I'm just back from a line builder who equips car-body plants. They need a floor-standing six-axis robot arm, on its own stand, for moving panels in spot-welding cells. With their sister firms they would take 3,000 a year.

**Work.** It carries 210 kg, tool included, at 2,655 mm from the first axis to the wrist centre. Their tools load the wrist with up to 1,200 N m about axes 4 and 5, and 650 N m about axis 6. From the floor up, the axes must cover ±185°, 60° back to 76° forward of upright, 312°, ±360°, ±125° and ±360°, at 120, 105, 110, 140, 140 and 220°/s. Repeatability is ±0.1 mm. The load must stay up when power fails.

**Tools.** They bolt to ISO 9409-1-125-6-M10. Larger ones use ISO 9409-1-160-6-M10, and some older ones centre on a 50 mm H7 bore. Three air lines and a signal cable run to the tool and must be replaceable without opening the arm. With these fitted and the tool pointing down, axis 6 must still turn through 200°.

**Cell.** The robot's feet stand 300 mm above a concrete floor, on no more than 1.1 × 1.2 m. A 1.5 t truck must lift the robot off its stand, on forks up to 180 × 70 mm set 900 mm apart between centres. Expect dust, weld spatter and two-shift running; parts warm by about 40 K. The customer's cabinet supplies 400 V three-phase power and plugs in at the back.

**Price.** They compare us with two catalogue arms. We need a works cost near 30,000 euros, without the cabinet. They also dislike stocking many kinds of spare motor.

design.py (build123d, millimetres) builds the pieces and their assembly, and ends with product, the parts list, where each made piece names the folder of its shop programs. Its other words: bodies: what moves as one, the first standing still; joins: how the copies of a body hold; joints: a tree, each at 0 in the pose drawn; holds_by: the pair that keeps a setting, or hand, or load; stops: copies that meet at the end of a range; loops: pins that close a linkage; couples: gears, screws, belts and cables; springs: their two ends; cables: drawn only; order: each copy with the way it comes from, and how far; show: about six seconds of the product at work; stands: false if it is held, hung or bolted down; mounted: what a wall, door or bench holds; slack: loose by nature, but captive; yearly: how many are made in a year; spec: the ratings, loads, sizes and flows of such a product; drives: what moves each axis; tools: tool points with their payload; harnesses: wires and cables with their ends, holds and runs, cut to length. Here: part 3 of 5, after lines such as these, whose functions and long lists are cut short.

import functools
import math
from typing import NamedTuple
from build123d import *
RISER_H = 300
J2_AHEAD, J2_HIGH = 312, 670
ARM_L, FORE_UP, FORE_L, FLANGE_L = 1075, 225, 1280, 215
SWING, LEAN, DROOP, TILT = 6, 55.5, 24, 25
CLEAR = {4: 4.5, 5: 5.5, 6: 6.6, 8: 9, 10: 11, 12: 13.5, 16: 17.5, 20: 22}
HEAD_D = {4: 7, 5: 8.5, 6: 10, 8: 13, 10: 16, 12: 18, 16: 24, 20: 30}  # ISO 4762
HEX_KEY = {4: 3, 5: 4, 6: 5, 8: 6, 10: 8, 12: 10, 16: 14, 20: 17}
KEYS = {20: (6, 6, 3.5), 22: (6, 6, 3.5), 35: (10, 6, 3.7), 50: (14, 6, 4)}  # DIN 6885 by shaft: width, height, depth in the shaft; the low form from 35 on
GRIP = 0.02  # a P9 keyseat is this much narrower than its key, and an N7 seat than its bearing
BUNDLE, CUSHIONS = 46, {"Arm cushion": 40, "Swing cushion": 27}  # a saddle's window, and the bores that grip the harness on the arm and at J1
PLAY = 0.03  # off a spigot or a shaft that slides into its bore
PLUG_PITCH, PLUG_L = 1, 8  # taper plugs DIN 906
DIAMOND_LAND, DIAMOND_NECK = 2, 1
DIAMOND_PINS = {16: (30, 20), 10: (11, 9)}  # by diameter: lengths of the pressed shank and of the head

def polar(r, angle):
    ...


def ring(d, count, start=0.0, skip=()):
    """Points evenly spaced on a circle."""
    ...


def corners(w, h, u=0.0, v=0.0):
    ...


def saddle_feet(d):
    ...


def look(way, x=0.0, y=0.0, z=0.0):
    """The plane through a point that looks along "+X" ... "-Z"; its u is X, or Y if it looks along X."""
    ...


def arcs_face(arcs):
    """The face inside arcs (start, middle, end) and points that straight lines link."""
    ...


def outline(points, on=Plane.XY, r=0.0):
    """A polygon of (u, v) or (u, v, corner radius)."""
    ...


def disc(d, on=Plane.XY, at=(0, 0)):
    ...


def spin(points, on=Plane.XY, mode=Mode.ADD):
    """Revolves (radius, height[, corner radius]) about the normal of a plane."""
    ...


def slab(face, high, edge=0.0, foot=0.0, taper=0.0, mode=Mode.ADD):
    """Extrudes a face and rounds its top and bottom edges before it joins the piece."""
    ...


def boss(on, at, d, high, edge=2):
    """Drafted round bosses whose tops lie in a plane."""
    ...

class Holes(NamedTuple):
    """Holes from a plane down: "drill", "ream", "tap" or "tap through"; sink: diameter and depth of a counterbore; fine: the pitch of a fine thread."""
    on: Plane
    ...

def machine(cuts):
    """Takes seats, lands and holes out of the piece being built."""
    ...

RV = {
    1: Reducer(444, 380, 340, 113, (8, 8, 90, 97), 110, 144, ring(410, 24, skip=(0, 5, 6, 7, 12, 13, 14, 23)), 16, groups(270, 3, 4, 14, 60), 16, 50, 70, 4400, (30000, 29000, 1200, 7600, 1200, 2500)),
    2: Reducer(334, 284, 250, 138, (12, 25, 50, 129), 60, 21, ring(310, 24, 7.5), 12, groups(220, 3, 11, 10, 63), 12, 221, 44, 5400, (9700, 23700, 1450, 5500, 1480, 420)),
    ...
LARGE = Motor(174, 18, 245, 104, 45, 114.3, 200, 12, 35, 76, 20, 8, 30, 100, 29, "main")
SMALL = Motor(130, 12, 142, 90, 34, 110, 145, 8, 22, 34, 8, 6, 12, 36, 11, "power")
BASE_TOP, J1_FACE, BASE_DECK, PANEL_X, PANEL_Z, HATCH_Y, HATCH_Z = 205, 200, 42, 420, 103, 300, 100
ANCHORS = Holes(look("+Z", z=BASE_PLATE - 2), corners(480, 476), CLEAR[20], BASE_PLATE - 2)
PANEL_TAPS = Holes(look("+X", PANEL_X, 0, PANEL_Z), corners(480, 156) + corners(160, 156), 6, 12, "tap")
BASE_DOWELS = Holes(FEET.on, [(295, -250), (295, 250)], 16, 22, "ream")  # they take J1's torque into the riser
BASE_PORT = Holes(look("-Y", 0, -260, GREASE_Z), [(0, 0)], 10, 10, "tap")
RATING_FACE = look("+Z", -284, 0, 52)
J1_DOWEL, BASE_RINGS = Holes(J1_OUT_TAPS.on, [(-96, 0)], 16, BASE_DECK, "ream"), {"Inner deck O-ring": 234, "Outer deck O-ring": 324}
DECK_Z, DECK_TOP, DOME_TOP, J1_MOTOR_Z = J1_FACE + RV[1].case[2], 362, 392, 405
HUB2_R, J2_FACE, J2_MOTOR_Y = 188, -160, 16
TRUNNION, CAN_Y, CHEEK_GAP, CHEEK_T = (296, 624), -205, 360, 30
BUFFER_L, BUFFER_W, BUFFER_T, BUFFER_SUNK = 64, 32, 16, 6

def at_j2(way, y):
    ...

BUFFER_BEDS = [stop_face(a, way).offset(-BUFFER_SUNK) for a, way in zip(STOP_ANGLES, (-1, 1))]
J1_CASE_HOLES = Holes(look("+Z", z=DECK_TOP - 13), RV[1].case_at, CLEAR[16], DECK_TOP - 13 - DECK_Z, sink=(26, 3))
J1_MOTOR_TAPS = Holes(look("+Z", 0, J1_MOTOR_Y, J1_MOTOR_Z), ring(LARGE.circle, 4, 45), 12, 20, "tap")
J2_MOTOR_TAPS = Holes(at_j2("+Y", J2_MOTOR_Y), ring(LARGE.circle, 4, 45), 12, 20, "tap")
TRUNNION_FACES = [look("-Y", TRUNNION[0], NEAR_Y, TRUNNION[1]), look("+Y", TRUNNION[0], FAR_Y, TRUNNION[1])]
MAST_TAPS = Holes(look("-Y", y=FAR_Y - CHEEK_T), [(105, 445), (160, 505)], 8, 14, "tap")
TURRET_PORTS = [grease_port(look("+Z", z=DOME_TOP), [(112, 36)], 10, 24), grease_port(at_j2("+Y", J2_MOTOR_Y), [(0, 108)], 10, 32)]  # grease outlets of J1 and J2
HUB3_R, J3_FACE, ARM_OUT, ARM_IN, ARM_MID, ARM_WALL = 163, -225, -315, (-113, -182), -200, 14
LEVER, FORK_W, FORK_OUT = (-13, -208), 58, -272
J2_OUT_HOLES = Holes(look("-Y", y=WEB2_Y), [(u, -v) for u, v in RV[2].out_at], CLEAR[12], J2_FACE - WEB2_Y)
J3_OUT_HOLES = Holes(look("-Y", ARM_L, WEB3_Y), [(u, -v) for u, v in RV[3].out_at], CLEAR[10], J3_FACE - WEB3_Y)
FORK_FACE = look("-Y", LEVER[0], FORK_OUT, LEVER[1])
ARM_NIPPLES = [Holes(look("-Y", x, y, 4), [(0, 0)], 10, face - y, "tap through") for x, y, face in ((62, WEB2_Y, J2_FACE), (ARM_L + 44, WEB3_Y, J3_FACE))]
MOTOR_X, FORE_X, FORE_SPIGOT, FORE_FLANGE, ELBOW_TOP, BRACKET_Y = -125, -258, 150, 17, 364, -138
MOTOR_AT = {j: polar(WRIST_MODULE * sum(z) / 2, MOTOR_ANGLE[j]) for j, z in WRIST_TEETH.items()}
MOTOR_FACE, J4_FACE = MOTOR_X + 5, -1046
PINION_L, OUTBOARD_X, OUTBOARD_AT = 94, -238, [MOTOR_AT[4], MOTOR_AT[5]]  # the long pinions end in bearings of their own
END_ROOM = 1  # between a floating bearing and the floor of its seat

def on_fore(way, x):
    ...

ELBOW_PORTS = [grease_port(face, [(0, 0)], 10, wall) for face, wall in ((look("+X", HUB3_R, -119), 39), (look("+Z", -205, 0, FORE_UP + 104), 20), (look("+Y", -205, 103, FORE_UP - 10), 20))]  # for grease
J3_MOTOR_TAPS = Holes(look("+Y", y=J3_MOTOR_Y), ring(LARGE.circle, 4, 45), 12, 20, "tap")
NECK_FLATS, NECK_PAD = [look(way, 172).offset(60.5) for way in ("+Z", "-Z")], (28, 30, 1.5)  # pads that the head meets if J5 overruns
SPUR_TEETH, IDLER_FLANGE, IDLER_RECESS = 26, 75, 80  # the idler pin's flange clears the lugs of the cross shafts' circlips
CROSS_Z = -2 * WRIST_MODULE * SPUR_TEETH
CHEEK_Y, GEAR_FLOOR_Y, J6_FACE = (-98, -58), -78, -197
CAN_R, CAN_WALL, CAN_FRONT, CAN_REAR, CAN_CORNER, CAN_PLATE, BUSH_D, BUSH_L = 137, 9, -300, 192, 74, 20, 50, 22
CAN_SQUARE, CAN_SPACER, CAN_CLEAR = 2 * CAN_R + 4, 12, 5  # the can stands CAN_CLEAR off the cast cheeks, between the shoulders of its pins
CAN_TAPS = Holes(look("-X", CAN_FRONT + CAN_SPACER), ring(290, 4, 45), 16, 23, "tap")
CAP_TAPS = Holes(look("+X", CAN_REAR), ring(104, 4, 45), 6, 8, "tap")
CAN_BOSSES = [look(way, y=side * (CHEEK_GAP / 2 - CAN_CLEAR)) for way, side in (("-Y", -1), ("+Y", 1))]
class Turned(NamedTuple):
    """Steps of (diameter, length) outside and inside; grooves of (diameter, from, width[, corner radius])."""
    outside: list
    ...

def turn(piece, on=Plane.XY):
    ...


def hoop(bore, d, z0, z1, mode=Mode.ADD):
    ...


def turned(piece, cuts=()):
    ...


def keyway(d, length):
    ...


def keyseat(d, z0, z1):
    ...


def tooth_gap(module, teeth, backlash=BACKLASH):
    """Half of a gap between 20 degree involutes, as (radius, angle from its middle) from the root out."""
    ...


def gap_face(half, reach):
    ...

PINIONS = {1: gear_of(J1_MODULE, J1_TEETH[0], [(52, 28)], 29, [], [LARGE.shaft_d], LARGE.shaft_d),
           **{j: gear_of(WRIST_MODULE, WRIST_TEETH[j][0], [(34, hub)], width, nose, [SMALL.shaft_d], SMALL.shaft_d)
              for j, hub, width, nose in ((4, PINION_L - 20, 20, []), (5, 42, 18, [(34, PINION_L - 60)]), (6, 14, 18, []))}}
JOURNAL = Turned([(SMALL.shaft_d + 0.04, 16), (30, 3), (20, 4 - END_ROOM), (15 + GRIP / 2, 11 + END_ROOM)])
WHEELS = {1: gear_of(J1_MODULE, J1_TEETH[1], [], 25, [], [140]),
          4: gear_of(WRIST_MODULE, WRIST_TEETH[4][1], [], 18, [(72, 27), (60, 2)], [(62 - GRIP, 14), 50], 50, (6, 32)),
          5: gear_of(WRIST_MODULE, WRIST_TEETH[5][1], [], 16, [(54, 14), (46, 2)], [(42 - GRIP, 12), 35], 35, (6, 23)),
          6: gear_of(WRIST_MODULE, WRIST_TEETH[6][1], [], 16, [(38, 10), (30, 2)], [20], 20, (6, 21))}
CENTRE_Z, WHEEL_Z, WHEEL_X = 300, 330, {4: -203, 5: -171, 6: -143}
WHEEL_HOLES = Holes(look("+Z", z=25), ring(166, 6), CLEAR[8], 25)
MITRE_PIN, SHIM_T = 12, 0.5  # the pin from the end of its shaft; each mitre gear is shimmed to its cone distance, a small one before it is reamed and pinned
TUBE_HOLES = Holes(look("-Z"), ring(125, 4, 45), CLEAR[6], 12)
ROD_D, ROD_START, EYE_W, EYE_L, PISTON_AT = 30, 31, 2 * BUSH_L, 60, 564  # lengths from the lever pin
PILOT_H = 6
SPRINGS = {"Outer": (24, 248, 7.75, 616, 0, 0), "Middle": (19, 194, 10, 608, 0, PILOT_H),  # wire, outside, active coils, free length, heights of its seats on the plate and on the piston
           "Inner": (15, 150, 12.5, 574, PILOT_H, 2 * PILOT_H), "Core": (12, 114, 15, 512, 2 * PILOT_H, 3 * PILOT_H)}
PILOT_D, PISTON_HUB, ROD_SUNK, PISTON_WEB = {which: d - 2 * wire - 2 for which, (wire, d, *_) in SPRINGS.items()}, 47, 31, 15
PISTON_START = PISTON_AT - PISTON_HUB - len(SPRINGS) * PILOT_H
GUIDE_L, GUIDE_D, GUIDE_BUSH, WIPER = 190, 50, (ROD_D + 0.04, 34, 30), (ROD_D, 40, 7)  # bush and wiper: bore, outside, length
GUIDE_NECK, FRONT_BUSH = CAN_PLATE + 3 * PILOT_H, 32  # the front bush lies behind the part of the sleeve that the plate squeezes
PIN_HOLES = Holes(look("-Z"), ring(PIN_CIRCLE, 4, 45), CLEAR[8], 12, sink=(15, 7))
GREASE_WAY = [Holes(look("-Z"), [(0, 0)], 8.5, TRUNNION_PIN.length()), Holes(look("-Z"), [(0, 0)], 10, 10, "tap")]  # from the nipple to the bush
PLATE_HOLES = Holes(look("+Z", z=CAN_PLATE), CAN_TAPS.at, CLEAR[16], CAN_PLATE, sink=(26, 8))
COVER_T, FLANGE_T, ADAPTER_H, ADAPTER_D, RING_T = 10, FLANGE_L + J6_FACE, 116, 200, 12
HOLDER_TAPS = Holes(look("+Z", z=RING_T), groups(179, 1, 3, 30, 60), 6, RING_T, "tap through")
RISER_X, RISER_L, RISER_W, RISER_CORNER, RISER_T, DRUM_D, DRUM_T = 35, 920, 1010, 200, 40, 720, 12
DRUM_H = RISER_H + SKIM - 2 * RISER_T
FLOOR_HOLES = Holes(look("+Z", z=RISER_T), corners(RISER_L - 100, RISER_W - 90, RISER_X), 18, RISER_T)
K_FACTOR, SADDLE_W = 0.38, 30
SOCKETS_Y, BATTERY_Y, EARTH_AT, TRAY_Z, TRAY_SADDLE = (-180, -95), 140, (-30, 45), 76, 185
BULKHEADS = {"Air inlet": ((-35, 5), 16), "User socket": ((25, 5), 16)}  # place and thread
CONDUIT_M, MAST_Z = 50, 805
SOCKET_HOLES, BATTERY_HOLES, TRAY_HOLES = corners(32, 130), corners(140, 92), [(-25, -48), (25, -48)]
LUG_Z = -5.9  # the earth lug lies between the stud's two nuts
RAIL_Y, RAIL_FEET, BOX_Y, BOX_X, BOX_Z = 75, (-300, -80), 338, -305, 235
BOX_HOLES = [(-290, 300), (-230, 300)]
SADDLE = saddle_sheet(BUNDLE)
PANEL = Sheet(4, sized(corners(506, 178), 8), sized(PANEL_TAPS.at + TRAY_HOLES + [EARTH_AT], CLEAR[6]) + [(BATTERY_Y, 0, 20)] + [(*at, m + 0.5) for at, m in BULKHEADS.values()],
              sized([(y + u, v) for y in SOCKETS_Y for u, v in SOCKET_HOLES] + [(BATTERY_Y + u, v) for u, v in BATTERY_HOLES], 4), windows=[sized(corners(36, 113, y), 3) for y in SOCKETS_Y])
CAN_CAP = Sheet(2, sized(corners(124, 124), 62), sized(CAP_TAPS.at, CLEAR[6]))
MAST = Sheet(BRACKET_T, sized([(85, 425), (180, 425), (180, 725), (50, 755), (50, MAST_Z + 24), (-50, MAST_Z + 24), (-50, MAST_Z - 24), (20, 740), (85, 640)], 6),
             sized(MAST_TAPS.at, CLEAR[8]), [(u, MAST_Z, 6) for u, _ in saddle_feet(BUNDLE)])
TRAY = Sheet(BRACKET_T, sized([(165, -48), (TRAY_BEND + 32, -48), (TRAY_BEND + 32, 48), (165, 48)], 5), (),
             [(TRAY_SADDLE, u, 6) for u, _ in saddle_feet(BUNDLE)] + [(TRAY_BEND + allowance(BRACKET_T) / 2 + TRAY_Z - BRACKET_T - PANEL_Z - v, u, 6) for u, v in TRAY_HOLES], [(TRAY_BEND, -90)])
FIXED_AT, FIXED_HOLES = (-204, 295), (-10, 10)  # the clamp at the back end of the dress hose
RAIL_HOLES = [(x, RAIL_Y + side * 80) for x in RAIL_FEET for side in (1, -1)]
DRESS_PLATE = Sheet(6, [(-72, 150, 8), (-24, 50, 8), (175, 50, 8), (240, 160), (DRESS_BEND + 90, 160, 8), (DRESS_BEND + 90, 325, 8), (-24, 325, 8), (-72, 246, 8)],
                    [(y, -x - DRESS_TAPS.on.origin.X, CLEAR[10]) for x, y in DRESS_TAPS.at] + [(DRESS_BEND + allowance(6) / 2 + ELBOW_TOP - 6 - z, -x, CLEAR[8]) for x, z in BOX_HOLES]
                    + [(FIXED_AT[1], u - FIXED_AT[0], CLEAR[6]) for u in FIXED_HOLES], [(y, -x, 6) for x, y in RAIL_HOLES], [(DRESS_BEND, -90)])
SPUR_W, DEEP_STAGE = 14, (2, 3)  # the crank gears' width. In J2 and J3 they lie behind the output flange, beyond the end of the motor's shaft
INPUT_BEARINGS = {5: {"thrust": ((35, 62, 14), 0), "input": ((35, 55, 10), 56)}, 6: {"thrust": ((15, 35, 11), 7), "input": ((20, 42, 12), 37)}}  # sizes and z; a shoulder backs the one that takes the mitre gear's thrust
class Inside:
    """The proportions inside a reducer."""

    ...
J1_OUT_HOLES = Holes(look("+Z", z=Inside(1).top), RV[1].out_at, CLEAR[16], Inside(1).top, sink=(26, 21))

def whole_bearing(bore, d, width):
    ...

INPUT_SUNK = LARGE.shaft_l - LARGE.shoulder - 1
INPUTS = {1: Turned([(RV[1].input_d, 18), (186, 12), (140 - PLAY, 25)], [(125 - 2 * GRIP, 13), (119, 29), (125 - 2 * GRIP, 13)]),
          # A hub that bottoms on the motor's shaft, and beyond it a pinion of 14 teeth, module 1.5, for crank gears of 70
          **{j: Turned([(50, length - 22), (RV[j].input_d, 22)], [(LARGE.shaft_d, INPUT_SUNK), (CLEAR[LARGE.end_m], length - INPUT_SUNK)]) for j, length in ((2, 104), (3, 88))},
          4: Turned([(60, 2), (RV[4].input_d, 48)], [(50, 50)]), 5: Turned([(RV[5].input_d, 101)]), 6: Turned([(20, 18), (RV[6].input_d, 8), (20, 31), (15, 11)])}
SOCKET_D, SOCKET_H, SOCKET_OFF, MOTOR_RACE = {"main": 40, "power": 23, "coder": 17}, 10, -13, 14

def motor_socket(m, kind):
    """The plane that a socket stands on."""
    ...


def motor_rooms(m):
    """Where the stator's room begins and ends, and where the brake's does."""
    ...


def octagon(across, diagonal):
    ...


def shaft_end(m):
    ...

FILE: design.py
def make_motor_rotor(m):
    s0, s1, b0, _ = motor_rooms(m)
    with BuildPart() as p:
        turn(Turned([(m.shaft_d, m.shaft_l - m.shoulder), (m.shaft_d + 10, m.shoulder + m.length), (12, 10)]), Plane.XY.offset(-m.shaft_l))
        hoop(0, 0.5 * m.square, s0 + 16, s1 - 16)  # magnets
        hoop(0, 0.66 * m.square, b0 + 5.2, b0 + 9.8)  # brake disc
        hoop(0, 0.55 * m.cap_d, m.length + 8, m.length + 9.5)  # code disc
        machine([keyseat(m.shaft_d, 2 - m.shaft_l, -m.shoulder - 2), shaft_end(m)])
    return p.part


def make_motor_bearing(m):
    return whole_bearing(m.shaft_d + 10.1, m.shaft_d + 40, MOTOR_RACE)


def make_motor_brake(m):
    _, _, b0, b1 = motor_rooms(m)
    with BuildPart() as p:
        hoop(m.shaft_d + 20, 0.78 * m.square, b0, b1)
        hoop(0, 0.68 * m.square, b0 + 5, b0 + 10, Mode.SUBTRACT)
    return p.part


def make_coder_cap(m):
    with BuildPart() as p:
        slab(outline(octagon(m.square - 2, m.circle - HEAD_D[m.screw] - 6), Plane.XY.offset(m.length), 4), 5, 1)
        slab(outline(corners(m.cap_d, m.cap_d), Plane.XY.offset(m.length), 24), m.cap_h, 6)
        hoop(0, m.cap_d - 10, m.length, m.length + m.cap_h - 5, Mode.SUBTRACT)
        extrude(disc(SOCKET_D["coder"], motor_socket(m, "coder")), SOCKET_H)
    return p.part


def make_coder_board(m):
    with BuildPart() as p:
        hoop(0, m.cap_d - 10, m.length + 14, m.length + 15.6)
        with Locations((0.2 * m.cap_d, 0, m.length + 12.2), (-10, 12, m.length + 17), (8, -16, m.length + 17)):  # read head and chips
            Box(14, 14, 3.6)
    return p.part


PLUG = {"coder": (22, 19, 28), "power": (29, 23, 36), "main": (46, 26, 44)}  # across, height of the outlet's axis, length of the outlet


def make_motor_plug(kind):
    """An angled plug on z = 0, its outlet toward +x."""
    d, high, out = PLUG[kind]
    with BuildPart() as p:
        slab(disc(d), high + 0.4 * d + 2, 4)
        extrude(disc(min(d - 6, 28), look("+X", z=high)), out)
        hoop(0, SOCKET_D[kind], 0, SOCKET_H, Mode.SUBTRACT)
    return p.part


# ---- Bought: standard parts
BEARINGS = {"6002": (15, 32, 9, 30), "6004": (20, 42, 12, 69), "6007": (35, 62, 14, 155), "6010": (50, 80, 16, 260), "NUP202": (15, 35, 11, 50), "6304": (20, 52, 15, 144), "6816": (80, 100, 10, 150), "6820": (100, 125, 13, 310)}  # bore, outside, width, grams
SEALED = ("6007", "6010")  # greased for life
MITRES = {"large": (2.5, 28, 12, 35, 72), "small": (2.5, 18, 10, 20, 36)}  # module, teeth, face, bore, mounting distance
WASHERS = {8: (8.4, 15, 1.6), 10: (10.5, 18, 1.6), 12: (13, 24, 2.5), 20: (21, 37, 3)}  # hardened: bore, outside, thickness
SHIMS = {20: 28, 35: 45}  # DIN 988: outside by bore
END_WASHERS = {8: (42, 4), 6: (30, 3), 5: (20, 1.5)}


def make_bearing_ring(size, outer):
    bore, d, width, _ = BEARINGS[size]
    mid, t = (bore + d) / 4, (d - bore) / 2
    balls = lambda more: [(mid + u, width / 2 + v) for u, v in ring(0.64 * min(t, width) + more, 8, 22.5)]  # the row of balls
    with BuildPart() as p:
        turn(Turned([(d, width)], [(d - 0.6 * t, width)]) if outer else Turned([(bore + 0.6 * t, width)], [(bore, width)]))
        spin(balls(0.1 * outer), mode=Mode.SUBTRACT if outer else Mode.ADD)
    return p.part


def make_mitre_gear(size):
    """The cone's apex is the origin, the hub toward +z, a tooth on +x."""
    module, teeth, face, bore, mount = MITRES[size]
    cone, mount = module * teeth / math.sqrt(2), mount - SHIM_T
    toe = 1 - face / cone
    at = lambda k, h: (k * (cone + h) / math.sqrt(2), k * (cone - h) / math.sqrt(2))
    back, front, hub = at(1, -2 * module), at(toe, -1.8 * module), bore / 2 + 6 + 4 * (size == "large")
    heel = Plane((0, 0, cone * math.sqrt(2)), (1, 0, -1), (1, 0, 1)) * gap_face(tooth_gap(module, teeth * math.sqrt(2), 0.2), 1)
    with BuildPart() as p:
        spin([(bore / 2, front[1]), front, at(toe, module), at(1, module), back, (hub, back[1]), (hub, mount - 1), (bore / 2 + 4, mount - 1), (bore / 2 + 4, mount), (bore / 2, mount)])
        gap = loft([heel.transform_geometry(Matrix([[k, 0, 0, 0], [0, k, 0, 0], [0, 0, k, 0], [0, 0, 0, 1]])) for k in (toe - 0.03, 1.03)], ruled=True, mode=Mode.PRIVATE)
        with PolarLocations(0, teeth, 180 / teeth):
            add(gap, mode=Mode.SUBTRACT)
        if size == "large":
            hoop(0, 42 - GRIP, 0, 48, Mode.SUBTRACT)
            keyway(bore, mount)
        machine([MITRE_GRUB if size == "large" else Holes(look("+X", hub, 0, 18 + MITRE_PIN), [(0, 0)], 5, 2 * hub)])
    return p.part


MITRE_GRUB = Holes(look("-X", -27.5, 0, 60), [(0, 0)], 6, 11, "tap through")


def make_screw(m, length):
    with BuildPart() as p:
        spin([(0, -length), (m / 2 - 0.6, -length), (m / 2, 0.6 - length), (m / 2, 0), (HEAD_D[m] / 2, 0), (HEAD_D[m] / 2, 0.9 * m), (0.44 * HEAD_D[m], m), (0, m)])
        with BuildSketch(Plane.XY.offset(m)):
            RegularPolygon(HEX_KEY[m] / 2, 6, major_radius=False)
        extrude(amount=-0.55 * m, mode=Mode.SUBTRACT)
    return p.part


def make_set_screw(m, length):
    with BuildPart() as p:
        spin([(0, -length), (m / 2 - 0.6, -length), (m / 2, 0.6 - length), (m / 2, 0), (0, 0)])
        with BuildSketch():
            RegularPolygon(m / 4, 6, major_radius=False)
        extrude(amount=-m / 2, mode=Mode.SUBTRACT)
    return p.part


def make_taper_plug(m):
    with BuildPart() as p:
        spin([(0, -PLUG_L), (m / 2 - 0.7, -PLUG_L), (m / 2 - 4 / 32, -7.5), (m / 2, -3.5), (m / 2, 0), (0, 0)])
        with BuildSketch():
            RegularPolygon(m / 4, 6, major_radius=False)
        extrude(amount=-PLUG_L / 2, mode=Mode.SUBTRACT)
    return p.part


def make_nut(m, across, high):
    with BuildPart() as p:
        with BuildSketch():
            RegularPolygon(across / 2, 6, major_radius=False)
            Circle(m / 2, mode=Mode.SUBTRACT)
        extrude(amount=high)
    return p.part


def make_pin(d, length):
    return turned(Turned([(d, length)]))


def make_diamond_pin(d):
    """Its head stands on z = 0 and bears on two lands, toward +y and -y; it is pressed in with x toward the spigot."""
    shank, head = DIAMOND_PINS[d]
    with BuildPart() as p:
        turn(Turned([(d + GRIP, shank), (d - 2, DIAMOND_NECK), (d - PLAY, head - DIAMOND_NECK)]), Plane.XY.offset(-shank))
        with BuildSketch() as reliefs:
            with PolarLocations(0, 2):
                add(outline([(DIAMOND_LAND / 2, -d / 2), (d, -d / 2), (d, d / 2), (DIAMOND_LAND / 2, d / 2), (0.35 * d, 0)]))
        extrude(reliefs.sketch, head, mode=Mode.SUBTRACT)
    return p.part


def make_stud(d, length):
    with BuildPart() as p:
        turn(Turned([(d, length)]), Plane.XY.offset(-length))
    return p.part


def make_end_washer(m):
    return turned(Turned([END_WASHERS[m]], [(CLEAR[m], END_WASHERS[m][1])], edge=0.3))


def make_washer(bore, d, t):
    with BuildPart() as p:
        hoop(bore, d, 0, t)
    return p.part


def make_bush(bore, seat, length):
    """Oversize for its H7 seat, with the bore that it has once it is pressed in."""
    return turned(Turned([(seat + 2 * GRIP, length)], [(bore, length)], edge=0.15))


def make_key(w, h, length):
    """It lies along z, about its middle, and stands on x = 0."""
    with BuildPart() as p:
        extrude(outline(corners(w, length), look("+X"), w / 2), h)
    return p.part


def make_circlip(groove, t):
    with BuildPart() as p:
        hoop(groove, groove + 4.4, 0, t)
        extrude(outline(corners(groove, 3, groove / 2)), t, mode=Mode.SUBTRACT)
    return p.part


def make_grease_nipple():
    with BuildPart() as p:
        spin([(0, -8), (5, -8), (5, 5), (2.5, 7), (2.5, 11), (3.3, 13, 1), (2, 16), (0, 16)])
        with BuildSketch():
            RegularPolygon(7, 6, major_radius=False)
        extrude(amount=5)
    return p.part


def make_neck_pad():
    with BuildPart() as p:
        extrude(outline(corners(*NECK_PAD[:2]), r=3), NECK_PAD[2])
    return p.part


def make_buffer():
    with BuildPart() as p:
        slab(outline(corners(BUFFER_L, BUFFER_W), r=4), BUFFER_T, 2)
    return p.part


def make_cushion(bore):
    """A slit rubber block that a saddle squeezes on to the harness; its lips lie on both sides of the saddle's crown."""
    on, lip = look("+Y", z=BUNDLE / 2), SADDLE_W / 2 + 2
    with BuildPart() as p:
        extrude(outline(corners(BUNDLE, BUNDLE + 0.5, 0, -0.25), on, 3), lip, both=True)
        extrude([outline(corners(BUNDLE - 8, 2, 0, side * (lip - 1)), Plane.XY.offset(BUNDLE)) for side in (1, -1)], 4)
        extrude([disc(bore, on), outline(corners(0.4, BUNDLE, 0, BUNDLE / 2), on)], lip, both=True, mode=Mode.SUBTRACT)
    return p.part


FITTING_T = 6  # the flanges of what is screwed to the connector panel


def make_panel_socket():
    """A 24B bulkhead housing with its gasket and insert."""
    with BuildPart() as p:
        extrude(outline(corners(45, 140), r=4), FITTING_T)
        extrude(outline(corners(43, 120), r=5), 37)
        extrude(outline(corners(34, 109), r=3), -12)
        extrude(outline(corners(35, 111), Plane.XY.offset(20), 3), 17, mode=Mode.SUBTRACT)
        machine([Holes(look("+Z", z=FITTING_T), SOCKET_HOLES, CLEAR[4], FITTING_T)])
    return p.part


def make_bulkhead(m, bore):
    """A hexagon body on z = 0, whose thread goes through the panel."""
    with BuildPart() as p:
        turn(Turned([(m, 16), (m - 2, 18)], [(bore, 34)]), Plane.XY.offset(-16))
        with BuildSketch():
            RegularPolygon(m / 2 + 2, 6, major_radius=False)
            Circle(bore / 2, mode=Mode.SUBTRACT)
        extrude(amount=5)
    return p.part


def make_conduit_socket():
    """For a conduit from the cell, blanked. Its thread goes through the side cover."""
    with BuildPart() as p:
        turn(Turned([(CONDUIT_M, 12), (96, 8), (84, 7), (74, 15), (84, 7)], edge=1.5), Plane.XY.offset(-12))
        hoop(0, CONDUIT_M - 10, -12, 8, Mode.SUBTRACT)
        hoop(0, 64, 12, 37, Mode.SUBTRACT)
    return p.part


def make_rating_plate():
    with BuildPart() as p:
        extrude(outline(corners(26, 150, -3), r=2), 0.5)
    return p.part


LID_TAPS = Holes(look("+Z", z=37.2), [(0, -35), (0, 35)], 4, 8, "tap")


def make_battery_box():
    with BuildPart() as p:
        extrude(outline(corners(154, 104), r=5), FITTING_T)
        slab(outline(corners(150, 80), r=6), LID_TAPS.on.origin.Z)
        extrude(outline(corners(140, 61.5), Plane.XY.offset(3)), 34.2, mode=Mode.SUBTRACT)
        hoop(6, 18, -18, 0)
        hoop(0, 6, 0, 3, Mode.SUBTRACT)
        machine([Holes(look("+Z", z=FITTING_T), BATTERY_HOLES, CLEAR[4], FITTING_T), LID_TAPS])
    return p.part


def make_battery_lid():
    with BuildPart() as p:
        slab(outline(corners(150, 80), LID_TAPS.on, 6), 4, 1)
        machine([Holes(LID_TAPS.on.offset(4), LID_TAPS.at, CLEAR[4], 4)])
    return p.part


def make_cell():
    return turned(Turned([(34.2, 60), (9.5, 1.5)], edge=0.4))  # IEC LR20


# ---- Bought: the dress pack, drawn about J3 like the forearm
HOSE_D, HOSE_RIB, HOSE_Z, RAIL_X, RAIL_Z, CARRIAGE_X, GUIDE_X = 72, 12, 536, (-436, 176), 388, 52, -417
HOSE_BACK, HOSE_BORE, HOSE_BEND, STROKE = (FIXED_AT[0] - 26, FIXED_AT[1], 470), 60, 108, 370
FIXED_FOOT = HOSE_BACK[2] - ELBOW_TOP - DRESS_PLATE.t
FIXED_TAPS = Holes(look("-Y", y=-FIXED_FOOT), [(0, u) for u in FIXED_HOLES], 6, 14, "tap")
HOSE_WAY = [HOSE_BACK, (205, *HOSE_BACK[1:]), (205, RAIL_Y, HOSE_Z), (-512, RAIL_Y, HOSE_Z), (-764, 176, 340), (-1079, 260, 108), (-1245, 272, -45), (-1305, 284, -222)]
HOLDER_T = 10
HOLDER_HOLES = Holes(Plane.XY, HOLDER_TAPS.at, CLEAR[6], HOLDER_T)
RAIL_SECTION = [(-62, 0), (62, 0), (62, 18), (67, 24), (67, 42), (-67, 42), (-67, 24), (-62, 18)]
HOOD_SECTION = [(-67, 42), (67, 42), (67, 56), (48, 74), (-48, 74), (-67, 56)]


def along_hose(k, distance):
    """The place on the hose that lies a distance past its k-th corner; z points along it."""
    way = (Vector(HOSE_WAY[k + 1]) - Vector(HOSE_WAY[k])).normalized()
    return Plane(Vector(HOSE_WAY[k]) + way * distance, Vector(0, 0, 1).cross(way), way).location

def hose_stretch(*way):
    """The corrugated hose where clamps keep its shape; the free stretches are among the cables."""
    with BuildLine() as line:
        FilletPolyline(way, radius=HOSE_BEND)
    path = line.wire()
    count = 2 * round(path.length / HOSE_RIB)
    with BuildPart() as p:
        planes, across = [], Vector(0, 1, 0)
        for k in range(count + 1):
            heading = path % (k / count)
            across = (across - heading * across.dot(heading)).normalized()
            planes.append(Plane(path @ (k / count), across, heading))
        loft([disc(HOSE_D - 7 * (k % 2), plane) for k, plane in enumerate(planes)], ruled=True, clean=False)
        sweep(disc(HOSE_BORE, planes[0]), path, clean=False, mode=Mode.SUBTRACT)
    return p.part


SPAN_START, SPAN_END, TOOL_CLAMP_AT, HOSE_MOUTH = along_hose(3, 100), along_hose(5, 26), along_hose(5, 185), along_hose(6, math.dist(*HOSE_WAY[6:]))


def make_dress_hose():
    return hose_stretch((CARRIAGE_X + 22, RAIL_Y, HOSE_Z), HOSE_WAY[3], SPAN_START.position)


def make_hose_tail():
    return hose_stretch(SPAN_END.position, *HOSE_WAY[6:])


def make_line_ends():
    """The star grommet in the hose's mouth, with the ends of three air lines and the signal cable."""
    with BuildPart() as p:
        hoop(0, HOSE_BORE, -24, -4)
        extrude([disc(d, Plane.XY.offset(-4), q) for d, q in zip((12, 12, 12, 6), ring(36, 4))], 30)
        extrude([disc(8, Plane.XY.offset(-24), q) for q in ring(36, 4, skip=(3,))], 50, mode=Mode.SUBTRACT)
    return p.part


# The tool's clamp swivels on its arm, so that the hose trails under the forearm: with the tool straight down, hose and stroke let J6 turn from -90 to 165 degrees.
# As on any dressed arm, the controller holds the wrist to what the hose allows, and to a bend of 100 degrees while the clamp passes the forearm
HOLDER_ROOT, SWIVEL_FACE = Vector(*polar(122, 60), 4), look("-Y", y=-57)


def swivel_pin(play=0.0, mode=Mode.ADD):
    spin([(0, -1), (9 + play, -1), (9 + play, 16 - play), (13 + play, 16 - play), (13 + play, 22 + play), (0, 22 + play)], SWIVEL_FACE, mode)


def bolt_head(on, high):
    with BuildPart(mode=Mode.PRIVATE) as head:
        extrude(disc(24, on), high + 2)
        extrude(outline(ring(19, 6), on), high + 9)
    add(head.part)


def make_tool_clamp():
    """Drawn on the dress ring: a foot under it, an arm, and the swivel's knuckle."""
    clamp = DRESS_RING.inverse() * SWIVEL
    middle, block = clamp * SWIVEL_FACE.offset(32).location, Plane.XY.offset(-HOLDER_T).rotated((0, 0, 60))
    with BuildPart() as knuckle:
        slab(disc(40, SWIVEL_FACE.offset(0.1)), 46, 8)
        bolt_head(look("-X", y=SWIVEL_FACE.origin.Y - 24), 20)
    with BuildPart() as socket:
        swivel_pin(0.05)
    with BuildPart() as p:
        extrude(arcs_face([[Vector(polar(r, 60 + way * a)) for a in (-38, 0, 38)] for r, way in ((124, 1), (82, -1))]), -HOLDER_T)
        slab(outline(corners(36, 48, 122), block, 5), 36, 3)
        bolt_head(Plane(HOLDER_ROOT), 22)
        extrude(disc(25, Plane(HOLDER_ROOT, z_dir=middle.position - HOLDER_ROOT)), (middle.position - HOLDER_ROOT).length)
        add(clamp * knuckle.part)
        add(clamp * socket.part, mode=Mode.SUBTRACT)
        machine([HOLDER_HOLES])
    return p.part


def make_swivel_clamp():
    jaws = make_hose_clamp()
    with BuildPart() as p:
        add(jaws)
        extrude(disc(38, SWIVEL_FACE), -15)
        swivel_pin()
    return p.part


def make_hose_clamp(foot=0, taps=()):
    """A ribbed split clamp about z, with its lugs on +x and -x and its foot toward -y."""
    with BuildPart() as p:
        turn(Turned([(106, 8), (98, 10), (106, 8), (98, 10), (106, 8)], [(HOSE_D + 0.6, 44)], edge=1.5), Plane.XY.offset(-22))
        for side in (1, -1):
            slab(outline(corners(18, 20, side * 54), Plane.XY.offset(-16), 5), 32, 2, 2)
        if foot:
            extrude(outline(corners(64, foot - 38, 0, -foot / 2 - 19)), 19, both=True)
        machine(taps)
    return p.part


def make_hose_trumpet():
    r = HOSE_D / 2 + 0.2
    with BuildPart() as p:
        spin([(r, 22), (r + 9, 22), (r + 9, 48, 22), (r + 24, 62), (r + 21, 65), (r, 49, 28)])
    return p.part


def make_hose_protector():
    r = HOSE_D / 2 + 0.2
    with BuildPart() as p:
        spin([(r, -26), (r + 5, -26), (r + 19, 0, 40), (r + 5, 26), (r, 26)])
    return p.part


def make_hose_end():
    return turned(Turned([(84, 26)], edge=2))


def make_retractor_rail():
    with BuildPart() as p:
        extrude(outline(RAIL_SECTION, look("+X", RAIL_X[0], RAIL_Y, RAIL_Z)), RAIL_X[1] - RAIL_X[0])
        extrude(outline(corners(112, 40, 0, 26), look("+X", RAIL_X[0], RAIL_Y, RAIL_Z)), RAIL_X[1] - RAIL_X[0], mode=Mode.SUBTRACT)
        extrude(outline(corners(STROKE + 52, 10.2, CARRIAGE_X - STROKE / 2, RAIL_Z + 37), look("-Y", y=RAIL_Y)), 80, both=True, mode=Mode.SUBTRACT)  # the carriage's slots
        for x in RAIL_FEET:
            extrude(outline([(-92, -18), (92, -18), (92, -8), (62, -8), (56, 0), (-56, 0), (-62, -8), (-92, -8)], look("+X", x, RAIL_Y, RAIL_Z)), 16, both=True)
        boss(look("-Y", y=RAIL_Y - 67), [(x, RAIL_Z + 9) for x in (-215, -135, -55)], 12, 6, 1)
        machine([Holes(look("+Z", z=RAIL_Z - 8), RAIL_HOLES, CLEAR[6], 10)])
    return p.part


def make_retractor_hood():
    on = look("+X", RAIL_X[0], RAIL_Y, RAIL_Z)
    with BuildPart() as p:
        extrude(outline(HOOD_SECTION, on), RAIL_X[1] - RAIL_X[0])
        extrude(outline([(0.95 * u, v - 3) for u, v in HOOD_SECTION], on), RAIL_X[1] - RAIL_X[0], mode=Mode.SUBTRACT)
    return p.part


def make_retractor_end(length):
    with BuildPart() as p:
        slab(outline([(-67, 0), (67, 0), *HOOD_SECTION[2:]], r=6), length, 2)
        boss(Plane.XY.offset(length + 4), [(-54, 10), (54, 10), (-56, 46), (56, 46), (-10, 12), (10, 12)], 9, 5, 1)
    return p.part


def make_retractor_carriage():
    on = look("+X", CARRIAGE_X, RAIL_Y, RAIL_Z)
    with BuildPart() as p:
        extrude(outline([(-78, 32), (78, 32), (78, 62), (54, 86), (-54, 86), (-78, 62)], on, 5), 26, both=True)
        extrude(outline([(-68, 41), (68, 41), (68, 57), (49, 75), (-49, 75), (-68, 57)], on), 26, both=True, mode=Mode.SUBTRACT)
        extrude(outline(corners(111.8, 26, 0, 19.1), on), 26, both=True)  # the shoe, which the springs inside the rail push home
    return p.part


BOX_TAPS = Holes(look("-Y", y=BOX_Y), BOX_HOLES, 8, 12, "tap through")
BOX_SOCKETS = [(-185, 125), (-420, 330)]  # M12, from the base and to the tool
VALVES = [(-345 + 36 * k, 305, 25 - 10 * k) for k in range(3)]


def make_junction_box():
    on = look("+Y", BOX_X, BOX_Y, BOX_Z)
    with BuildPart() as p:
        slab(outline(corners(300, 300), on, 6), 104)
        slab(outline(corners(306, 306), on.offset(104), 8), 16, 4)
        extrude(outline(corners(296, 296), on.offset(2), 4), 114, mode=Mode.SUBTRACT)
        extrude([disc(16, BOX_TAPS.on, q) for q in BOX_HOLES], -12)
        extrude([disc(20, BOX_TAPS.on, q) for q in BOX_SOCKETS], 10)
        machine([BOX_TAPS])
    return p.part


def make_valve_manifold():
    with BuildPart() as p:
        extrude(outline(corners(110, 14, VALVES[1][0], BOX_Y + 14), look("+Z", z=BOX_Z - 150), 3), -96)
        for x, y, z in VALVES:
            extrude(disc(20, look("+Y", x, y - 14, z)), BOX_Y + 24 - y)
            slab(outline(corners(12, 44, x, y + 8), look("+Z", z=z + 8), 4), 10)
    return p.part


# ---- The links in the pose
RISER = Rot(0, 0, -SWING)
BASE = RISER * Pos(0, 0, RISER_H)
TURRET = Pos(0, 0, RISER_H)
ARM = TURRET * Pos(-J2_AHEAD, 0, J2_HIGH) * Rot(0, LEAN - 90, 0)
ELBOW = ARM * Pos(ARM_L, 0, 0) * Rot(0, 90 - LEAN - DROOP, 0)
WRIST = ELBOW * Pos(-FORE_L, 0, FORE_UP)
HEAD = WRIST * Rot(0, TILT, 0)
DRESS_RING = HEAD * Pos(0, 0, J6_FACE - RING_T - 1)
TOWARD_ROOT = ((ELBOW * TOOL_CLAMP_AT).inverse() * DRESS_RING * Pos(HOLDER_ROOT)).position
SWIVEL = ELBOW * TOOL_CLAMP_AT * Rot(0, 0, math.degrees(math.atan2(TOWARD_ROOT.Y, TOWARD_ROOT.X)) + 90)
LEVER_AT = (ARM * Pos(LEVER[0], CAN_Y, LEVER[1])).position
PULL = Vector(TRUNNION[0], CAN_Y, RISER_H + TRUNNION[1]) - LEVER_AT
CAN = Pos(LEVER_AT + PULL) * Rot(0, -math.degrees(math.atan2(PULL.Z, PULL.X)), 0)
SPRING_FITTED = PISTON_AT - PULL.length - CAN_FRONT

PLACES, BODIES, JOINS, SCREWS, HOLDS = {}, {"base": []}, [], {}, {}


def on(link, plane, z=0.0, turn_by=0.0):
    """A place on a plane of a link, shifted along the plane's normal and turned about it."""
    return link * plane.location * Pos(0, 0, z) * Rot(0, 0, turn_by)


def up(where, z, flip=False):
    return where * Pos(0, 0, z) * Rot(180 * flip, 0, 0)


def point(where, x=0.0, y=0.0, z=0.0):
    return [round(v, 3) for v in (where * Pos(x, y, z)).position]


def heading(where, x=0.0, y=0.0, z=1.0):
    return [round(v, 6) for v in ((where * Pos(x, y, z)).position - where.position).normalized()]


def place(name, body, *places):
    """Books copies of a piece on a body, and gives their names."""
    booked = PLACES.setdefault(name, [])
    names = [f"{name}-{len(booked) + k + 1}" for k in range(len(places))]
    booked += places
    BODIES.setdefault(body, []).extend(names)
    return names


def place_of(copy):
    name, _, number = copy.rpartition("-")
    return PLACES[name][int(number) - 1]


def put(copies, travel, way=None, join=None):
    """A step of the order: the copies come along a way, or along their own z (from -z if travel is negative). join: (copy, kind)."""
    JOINS.extend([copy, *join] for copy in copies if join)
    return {"put": copies, "from": way or heading(place_of(copies[0]), z=travel), "travel": abs(travel)}


def screws(m, length, body, link, places):
    SCREWS[f"Screw M{m}x{length}"] = {"bought": f"ISO4762 M{m}x{length}", "finish": "blackened steel"}
    return put(place(f"Screw M{m}x{length}", body, *[link * q for q in places]), length + 2)


def washered(m, length, body, link, places):
    """Hardened washers, and the screws on them."""
    return [put(place(f"Washer M{m}", body, *[link * q for q in places]), 6), screws(m, length, body, link, [up(q, WASHERS[m][2]) for q in places])]


def moves(*ways):
    return [[round(v, 2) for v in Vector(way).normalized() * length] for way, length in ways]


def sideways(step, centre, distance, *more):
    """Screws round a neck are brought in from the side, one by one."""
    axis = Vector(step["from"])
    outward = lambda copy: axis.cross(place_of(copy).position - centre.position).cross(axis)
    return [{"put": [copy], "path": moves((axis, step["travel"] - 1.5), (outward(copy), distance), *more)} for copy in step["put"]]


def from_behind(holes):
    """The places of screws that enter at the far end of through holes."""
    return [up(q, -holes.depth, True) for q in holes.places()]


def group(name, steps, way, travel):
    return [{"group": name, "steps": steps}, {"put": ["@" + name], "from": way, "travel": travel}]


def bearing(size, where, travel, inner, outer):
    """inner, outer: the body and the copy that each ring sits on; no copy where a ring floats in its seat, and the other is then the pressed one."""
    rings = [place(f"Bearing {size} {side}", body, where)[0] for side, (body, _) in (("inner", inner), ("outer", outer))]
    JOINS.extend([copy, seat, "press"] for copy, (_, seat) in zip(rings, (inner, outer)) if seat)
    return put(rings, travel)


def lip_seal(sizes, where, travel, body, seat):
    """Its open side, toward +z, faces the grease."""
    return put(place("Lip seal {}x{}x{}".format(*sizes), body, where), travel, join=(seat, "press"))


def key(d, z0, z1, body, shaft):
    w, h, deep = KEYS[d]
    where = place_of(shaft)
    return put(place(f"Key {w}x{h}x{z1 - z0:g}", body, where * Pos(d / 2 - deep, 0, (z0 + z1) / 2)), 6, heading(where, 1, 0, 0), (shaft, "press"))


def grub(hole, bore, body, gear):
    length = 10 if hole.depth > 10 else 8
    return put(place(f"Set screw M6x{length}", body, place_of(gear) * on(Pos(), look("-X", -bore / 2 - length, 0, hole.on.origin.Z))), length + 4)


def meshed(wheel, wheel_teeth, pinion, pinion_teeth, contact):
    """The pinion's place, turned so that its teeth fall into the wheel's gaps, and its turns for one of the wheel's."""
    angles, tangents = [], []
    for where in (wheel, pinion):
        local = (where.inverse() * Pos(contact)).position
        angles.append(math.degrees(math.atan2(local.Y, local.X)))
        tangents.append(Vector(heading(where, -local.Y, local.X, 0)))
    ratio = math.copysign(wheel_teeth / pinion_teeth, tangents[0].dot(tangents[1]))
    return pinion * Rot(0, 0, (angles[1] - ratio * angles[0] - 180 / pinion_teeth) % (360 / pinion_teeth)), ratio


def reducer(j, case, case_body, carrier, carrier_body):
    inside = Inside(j)
    return [*place(f"J{j} reducer case", case_body, case), *place(f"J{j} reducer carrier", carrier_body, carrier),
            *place(f"J{j} reducer seal", case_body, up(case, inside.seal[0])), *place(f"J{j} O-ring", case_body, up(case, RV[j].case[2])), *place(f"J{j} face O-ring", carrier_body, up(carrier, 0, True)),
            *[place(f"J{j} {which} bearing", carrier_body, up(carrier, z))[0] for which, (_, z) in INPUT_BEARINGS.get(j, {}).items()],
            *place(f"J{j} main bearing", case_body, up(case, inside.flange + 0.1), up(case, inside.gap[1])),
            *place(f"J{j} cycloid disc", carrier_body, *[carrier * Pos(side * inside.throw, 0, inside.discs_z + 1 + k * (inside.disc + 1)) for k, side in enumerate((1, -1))]),
            *place(f"J{j} crank", carrier_body, *[carrier * Pos(*q) for q in inside.cranks])]


def motor(j):
    m, body, where = MOTORS[j]
    size, (s0, s1, _, _) = "Large" if m is LARGE else "Small", motor_rooms(m)
    return [*place(f"{size} motor rotor", f"J{j} rotor", ROTORS[j]), *[place(f"{size} {part}", body, where)[0] for part in ("motor housing", "motor stator", "motor brake", "coder cap", "coder board")],
            *place(f"{size} motor O-ring", body, up(where, 0, True)), *place(f"{size} motor bearing", body, up(where, s0 - MOTOR_RACE), up(where, s1))]


def motor_steps(j, gear, gear_length, screw_length):
    """A motor gets its key, gear, any end washer or journal with its bearing, and screw on the bench, and is then screwed on."""
    (m, body, where), rotor, spinning = MOTORS[j], ROTORS[j], f"J{j} rotor"
    start = m.shaft_l - INPUT_SUNK if j in DEEP_STAGE else m.shoulder
    parts, end, pinion = motor(j), start + gear_length, place(gear, spinning, up(rotor, -start, True))
    bench = [{"put": parts}, key(m.shaft_d, 2 - m.shaft_l, -m.shoulder - 2, spinning, parts[0])]
    if gear_length == PINION_L:
        sunk = JOURNAL.outside[0][1]
        journal, end = place("Pinion journal", spinning, up(rotor, sunk - end, True)), end + JOURNAL.length() - sunk
        pressed = [{"put": pinion}, put(journal, 20, join=(pinion[0], "press")), bearing("6002", up(where, OUTBOARD_X + END_ROOM - MOTOR_FACE), -20, (spinning, journal[0]), (body, None))]
        bench += group(f"long pinion {j}", pressed, heading(where, z=-1), m.shaft_l)
    elif j in DEEP_STAGE:
        bench.append(put(pinion, m.shaft_l))
    else:
        bench += [put(pinion, m.shaft_l), put(place(f"End washer M{m.end_m}", spinning, up(rotor, -end, True)), 10)]
        end += END_WASHERS[m.end_m][1]
    bench.append(screws(m.end_m, screw_length, spinning, rotor, [up(Pos(), -end, True)]))
    return [*group(f"J{j} motor", bench, heading(where), 140 if j in DEEP_STAGE else 130), screws(m.screw, 35 if m is LARGE else 20, body, where, [Pos(*q, m.flange) for q in ring(m.circle, 4, 45)])]


def saddle(hold, body, where, cushion="Arm cushion", length=8):
    """The cushion is opened round the harness, and the saddle screwed down over it."""
    steps = [put(place(cushion, body, where), 50), put(place("Cable saddle", body, where), 50), screws(6, length, body, where, [Pos(u, 0, SADDLE.t) for u, _ in saddle_feet(BUNDLE)])]
    HOLDS[hold] = {"by": steps[0]["put"][0], "at": point(where, z=BUNDLE / 2), "along": heading(where, 0, 1, 0), "after": steps[1]["put"][0]}
    return steps


def nipple(body, link, holes):
    return put(place("Grease nipple", body, on(link, holes.on) * Pos(*holes.at[0])), 12)


def plugs(body, link, *ports, sunk=2):
    return [put(place(f"Taper plug M{port.d}", body, *[link * q for q in port.places(-sunk)]), PLUG_L + 6) for port in ports]


def small_mitre(body, shaft, apex):
    """A small mitre gear with its shim and cross pin; apex looks along the gear's shaft."""
    return [shim("small", body, apex), put(place("Small mitre gear", body, apex), -25), put(place("Mitre pin", body, on(apex, look("+X", -15, 0, 18 + MITRE_PIN))), 35, join=(shaft, "press"))]


def shim(size, body, apex):
    *_, bore, mount = MITRES[size]
    return put(place(f"Shim {bore}", body, up(apex, mount - SHIM_T)), -30)


# ---- The gear trains
SHAFT_LINE = on(ELBOW, on_fore("-X", 0))
MOTORS = {1: (LARGE, "turret", on(TURRET, J1_MOTOR_TAPS.on, turn_by=180)), 2: (LARGE, "turret", on(TURRET, J2_MOTOR_TAPS.on, turn_by=90)), 3: (LARGE, "forearm", on(ELBOW, J3_MOTOR_TAPS.on, turn_by=90)),
          **{j: (SMALL, "forearm", on(ELBOW, look("+X", MOTOR_FACE, y, FORE_UP + z), turn_by=-90 * (j == 5))) for j, (y, z) in MOTOR_AT.items()}}
ROTORS, ROTOR_RATIO = {j: MOTORS[j][2] for j in (2, 3)}, {}
for axis, wheel in ((1, TURRET), (4, SHAFT_LINE), (5, SHAFT_LINE), (6, SHAFT_LINE)):
    ROTORS[axis], ROTOR_RATIO[axis] = meshed(wheel, WHEELS[axis].teeth, MOTORS[axis][2], PINIONS[axis].teeth, (wheel.position + MOTORS[axis][2].position) / 2)
APEX = up(SHAFT_LINE, FORE_L, True)
J5_INPUT, J5_MITRE_RATIO = meshed(SHAFT_LINE, MITRES["large"][1], on(WRIST, look("+Y")), MITRES["large"][1], point(WRIST, 40, 40))
CROSS_1, CROSS_RATIO = meshed(SHAFT_LINE, MITRES["small"][1], on(WRIST, look("-Y")), MITRES["small"][1], point(WRIST, 20, -20))
IDLER_AT, _ = meshed(CROSS_1, SPUR_TEETH, on(HEAD, look("-Y", z=CROSS_Z / 2)), SPUR_TEETH, point(HEAD, z=CROSS_Z / 4))
CROSS_2, _ = meshed(IDLER_AT, SPUR_TEETH, on(HEAD, look("-Y", z=CROSS_Z)), SPUR_TEETH, point(HEAD, z=0.75 * CROSS_Z))
J6_INPUT, J6_MITRE_RATIO = meshed(CROSS_2, MITRES["small"][1], on(HEAD, look("-Z", z=CROSS_Z)), MITRES["small"][1], point(HEAD, 0, -20, CROSS_Z - 20))


# ---- The order of assembly, which books every copy. Screws are class 12.9 and set with thread locker; plugs and nipples get thread sealant
def connector_panel():
    """The harness is built and tested on the panel, and drawn up through the cable tube as the panel goes in."""
    panel, tray = on(BASE, PANEL_TAPS.on), up(BASE, TRAY_Z)
    earth = panel * Pos(*EARTH_AT)
    bench = [{"put": place("Connector panel", "base", panel)},
             put(place("Panel socket", "base", *[panel * Pos(y, 0, PANEL.t) for y in SOCKETS_Y]), 30),
             put([place(f"Battery {part}", "base", panel * Pos(BATTERY_Y, 0, PANEL.t))[0] for part in ("box", "lid")] + place("Cell", "base", *[on(panel, look("+Y" if k % 2 else "-Y", BATTERY_Y + 35 * k - 52.5, 0, PANEL.t + 20.1), -30.75) for k in range(4)]), 30),
             screws(4, 10, "base", panel, [Pos(u, v, PANEL.t + FITTING_T) for u, v, _ in PANEL.taps]), screws(4, 10, "base", place_of("Battery box-1"), LID_TAPS.places(4)),
             put(place("Earth stud", "base", up(earth, PANEL.t)), 25), put(place("Lock washer", "base", up(earth, 0, True)), 20), *[put(place("Nut M6", "base", up(earth, z, True)), 20) for z in (-0.7, LUG_Z - 1)],
             *[step for name, (at, m) in BULKHEADS.items() for step in (put(place(name, "base", panel * Pos(*at, PANEL.t)), 20), put(place(f"Lock nut M{m}", "base", up(panel * Pos(*at), 0, True)), 20))],
             put(place("Cable tray", "base", tray), 30, heading(panel, z=-1)), screws(6, 10, "base", panel, [Pos(*q, PANEL.t) for q in TRAY_HOLES]),
             *saddle("tray", "base", tray * Pos(TRAY_SADDLE, 0, TRAY.t) * Rot(0, 0, 90), "Swing cushion")]
    return [*group("connector panel", bench, heading(panel), 280), screws(6, 12, "base", BASE, PANEL_TAPS.places(PANEL.t))]


def riser_and_base():
    studs = [RISER * q for q in FLOOR_HOLES.places()]
    steps = [{"put": place("Floor plate", "base", RISER)},
             put(place("Riser drum", "base", up(RISER, RISER_T)), 50, join=("Floor plate-1", "weld")),  # MIG fillet welds
             put(place("Top plate", "base", up(RISER, RISER_T + DRUM_H)), 50, join=("Riser drum-1", "weld")),
             put(place("Dowel 16x50", "base", *[BASE * Pos(*q, -30) for q in BASE_DOWELS.at]), 40, join=("Top plate-1", "press")),
             put(place("Floor anchor", "base", *[up(q, 100 - RISER_T) for q in studs]), 45),
             put(place("Washer M16", "base", *studs), 70), put(place("Nut M16", "base", *[up(q, 3) for q in studs]), 70),
             put(place("Base", "base", BASE), 100), *washered(20, 70, "base", BASE, ANCHORS.places()), nipple("base", BASE, BASE_PORT),
             put(place("Rating plate", "base", on(BASE, RATING_FACE)), 10, join=("Base-1", "glue"))]
    return steps


def swing_axis():
    carrier, centre = up(BASE, J1_FACE), up(TURRET, CENTRE_Z)
    tube, gear = ("base", "Cable tube-1"), ("J1 centre", "J1 input gear-1")
    wheel = [{"put": place("J1 input gear", "J1 centre", centre)}, bearing("6820", centre, -20, tube, gear), bearing("6820", up(centre, 42), 20, tube, gear),
             put(place("J1 wheel", "J1 centre", up(TURRET, WHEEL_Z)), 30), screws(8, 35, "J1 centre", up(TURRET, WHEEL_Z), WHEEL_HOLES.places())]
    bench = [{"put": reducer(1, up(TURRET, J1_FACE), "turret", carrier, "base")}, put(place("Cable tube", "base", up(carrier, -12)), -210), screws(6, 20, "base", up(carrier, -12), TUBE_HOLES.places()),
             put(place("Tube liner", "base", up(carrier, -12, True)), 110, join=("Cable tube-1", "press"))]
    return [*[put(place(name, "base", carrier), 10) for name in BASE_RINGS], put(place("Diamond pin 16", "base", carrier * Pos(*J1_DOWEL.at[0])), 40, join=("Base-1", "press")),
            *group("J1 reducer", bench, heading(BASE), 60), screws(16, 100, "base", carrier, J1_OUT_HOLES.places()), *group("centre gear", wheel, heading(BASE), 110),
            put(place("Turret", "turret", TURRET), 130), screws(16, 80, "turret", TURRET, J1_CASE_HOLES.places()),
            put(place("Lip seal 100x120x12", "turret", up(TURRET, DOME_TOP, True)), -20, join=("Turret-1", "press")),
            put(place("Tube liner", "base", up(BASE, DOME_TOP)), 110, join=("Cable tube-1", "press")), *plugs("turret", TURRET, *TURRET_PORTS),
            *[put(place("Buffer", "turret", on(TURRET, bed)), 20, join=("Turret-1", "glue")) for bed in BUFFER_BEDS],
            put(place("Cable mast", "turret", on(TURRET, MAST_TAPS.on)), 20), screws(8, 16, "turret", TURRET, MAST_TAPS.places(MAST.t)),
            *motor_steps(1, "J1 pinion", PINIONS[1].blank.length(), 20)]


def case_screws(j, length, body):
    return screws(RV[j].case_m, length, body, place_of(f"J{j} reducer case-1"), [up(Pos(*q), RV[j].case[1], True) for q in RV[j].case_at])


def shoulder_axis():
    return [put(reducer(2, on(TURRET, at_j2("+Y", J2_FACE)), "turret", on(ARM, look("+Y", y=J2_FACE)), "lower arm"), -110), case_screws(2, 45, "turret"),
            *motor_steps(2, "J2 input gear", INPUTS[2].length(), 65),
            {"put": place("Lower arm", "lower arm", ARM), "path": [[0, -60, 0], [-150, 0, 600]]}, screws(12, 60, "lower arm", ARM, J2_OUT_HOLES.places()),
            *[nipple("lower arm", ARM, holes) for holes in ARM_NIPPLES]]


def balancer():
    line, eye, plate = on(CAN, look("+X", -PULL.length)), on(CAN, look("-Y", -PULL.length)), on(CAN, CAN_TAPS.on, CAN_SPACER)
    nut, guide, sleeve = PISTON_START + ROD_SUNK + PISTON_WEB, up(plate, CAN_PLATE, True), ("Guide sleeve-1", "press")
    rod = [{"put": place("Balancer rod", "rod", up(line, ROD_START))}, put(place("Piston", "rod", up(line, PISTON_START)), 95), put(place("Piston nut", "rod", up(line, nut)), 70),
           put(place("Nut M24", "rod", up(line, nut + 21.5)), 50)]
    bushed_plate = [{"put": place("Guide sleeve", "can", guide)}, *[put(place("Guide bush", "can", up(guide, z)), way, join=sleeve) for z, way in ((FRONT_BUSH, -70), (GUIDE_L - GUIDE_BUSH[2], 45))],
                    put(place("Rod wiper", "can", up(guide, WIPER[2], True)), 15, join=sleeve),
                    *[put(place(f"{which} pilot", "can", up(guide, CAN_PLATE + k * PILOT_H)), -45) for which, k in (("Core", 2), ("Inner", 1), ("Spring", 0))], put(place("Balancer plate", "can", plate), 30, join=sleeve)]
    bushed_eye = [{"put": place("Rod eye", "rod", eye)}, *[put(place("Pivot bush", "rod", up(eye, 0, flip)), 30, join=("Rod eye-1", "press")) for flip in (False, True)]]
    bench = [{"put": place("Balancer can", "can", CAN)}, *[put(place("Pivot bush", "can", on(CAN, face, -BUSH_L)), 30, join=("Balancer can-1", "press")) for face in CAN_BOSSES],
             *group("piston rod", rod, heading(plate), 400), *[put(place(f"{which} spring", "can", up(plate, -seat, True)), -400) for which, (*_, seat, _) in SPRINGS.items()],
             put(place("Balancer spacer", "can", on(CAN, CAN_TAPS.on)), 220), *group("end plate", bushed_plate, heading(plate), 380), screws(16, 45, "can", plate, PLATE_HOLES.places()),
             put(place("Eye nut", "rod", up(line, EYE_L) * Rot(0, 0, 30)), -55), *group("rod eye", bushed_eye, heading(plate), 40),
             put(place("Balancer cap", "can", on(CAN, CAP_TAPS.on)), 10), screws(6, 8, "can", CAN, CAP_TAPS.places(CAN_CAP.t))]
    steps = group("balancer", bench, heading(line), 700)
    for name, body, where in (*[("Trunnion pin", "turret", on(TURRET, face)) for face in TRUNNION_FACES], ("Lever pin", "lower arm", on(ARM, FORK_FACE))):
        steps += [put(place(name, body, up(where, 12, True)), -130), screws(8, 16, body, up(where, 12, True), PIN_HOLES.places()), nipple(body, up(where, 12, True), GREASE_WAY[1])]
    return steps


def elbow_axis():
    bench = [{"put": place("Elbow housing", "forearm", ELBOW)}, *plugs("forearm", ELBOW, *ELBOW_PORTS),
             put(reducer(3, on(ELBOW, look("+Y", y=J3_FACE)), "forearm", on(ARM, look("+Y", ARM_L, J3_FACE)), "lower arm"), -90), case_screws(3, 40, "forearm")]
    return [*group("elbow", bench, heading(ELBOW, 0, 1, 0), 120), screws(10, 40, "lower arm", ARM, J3_OUT_HOLES.places())]
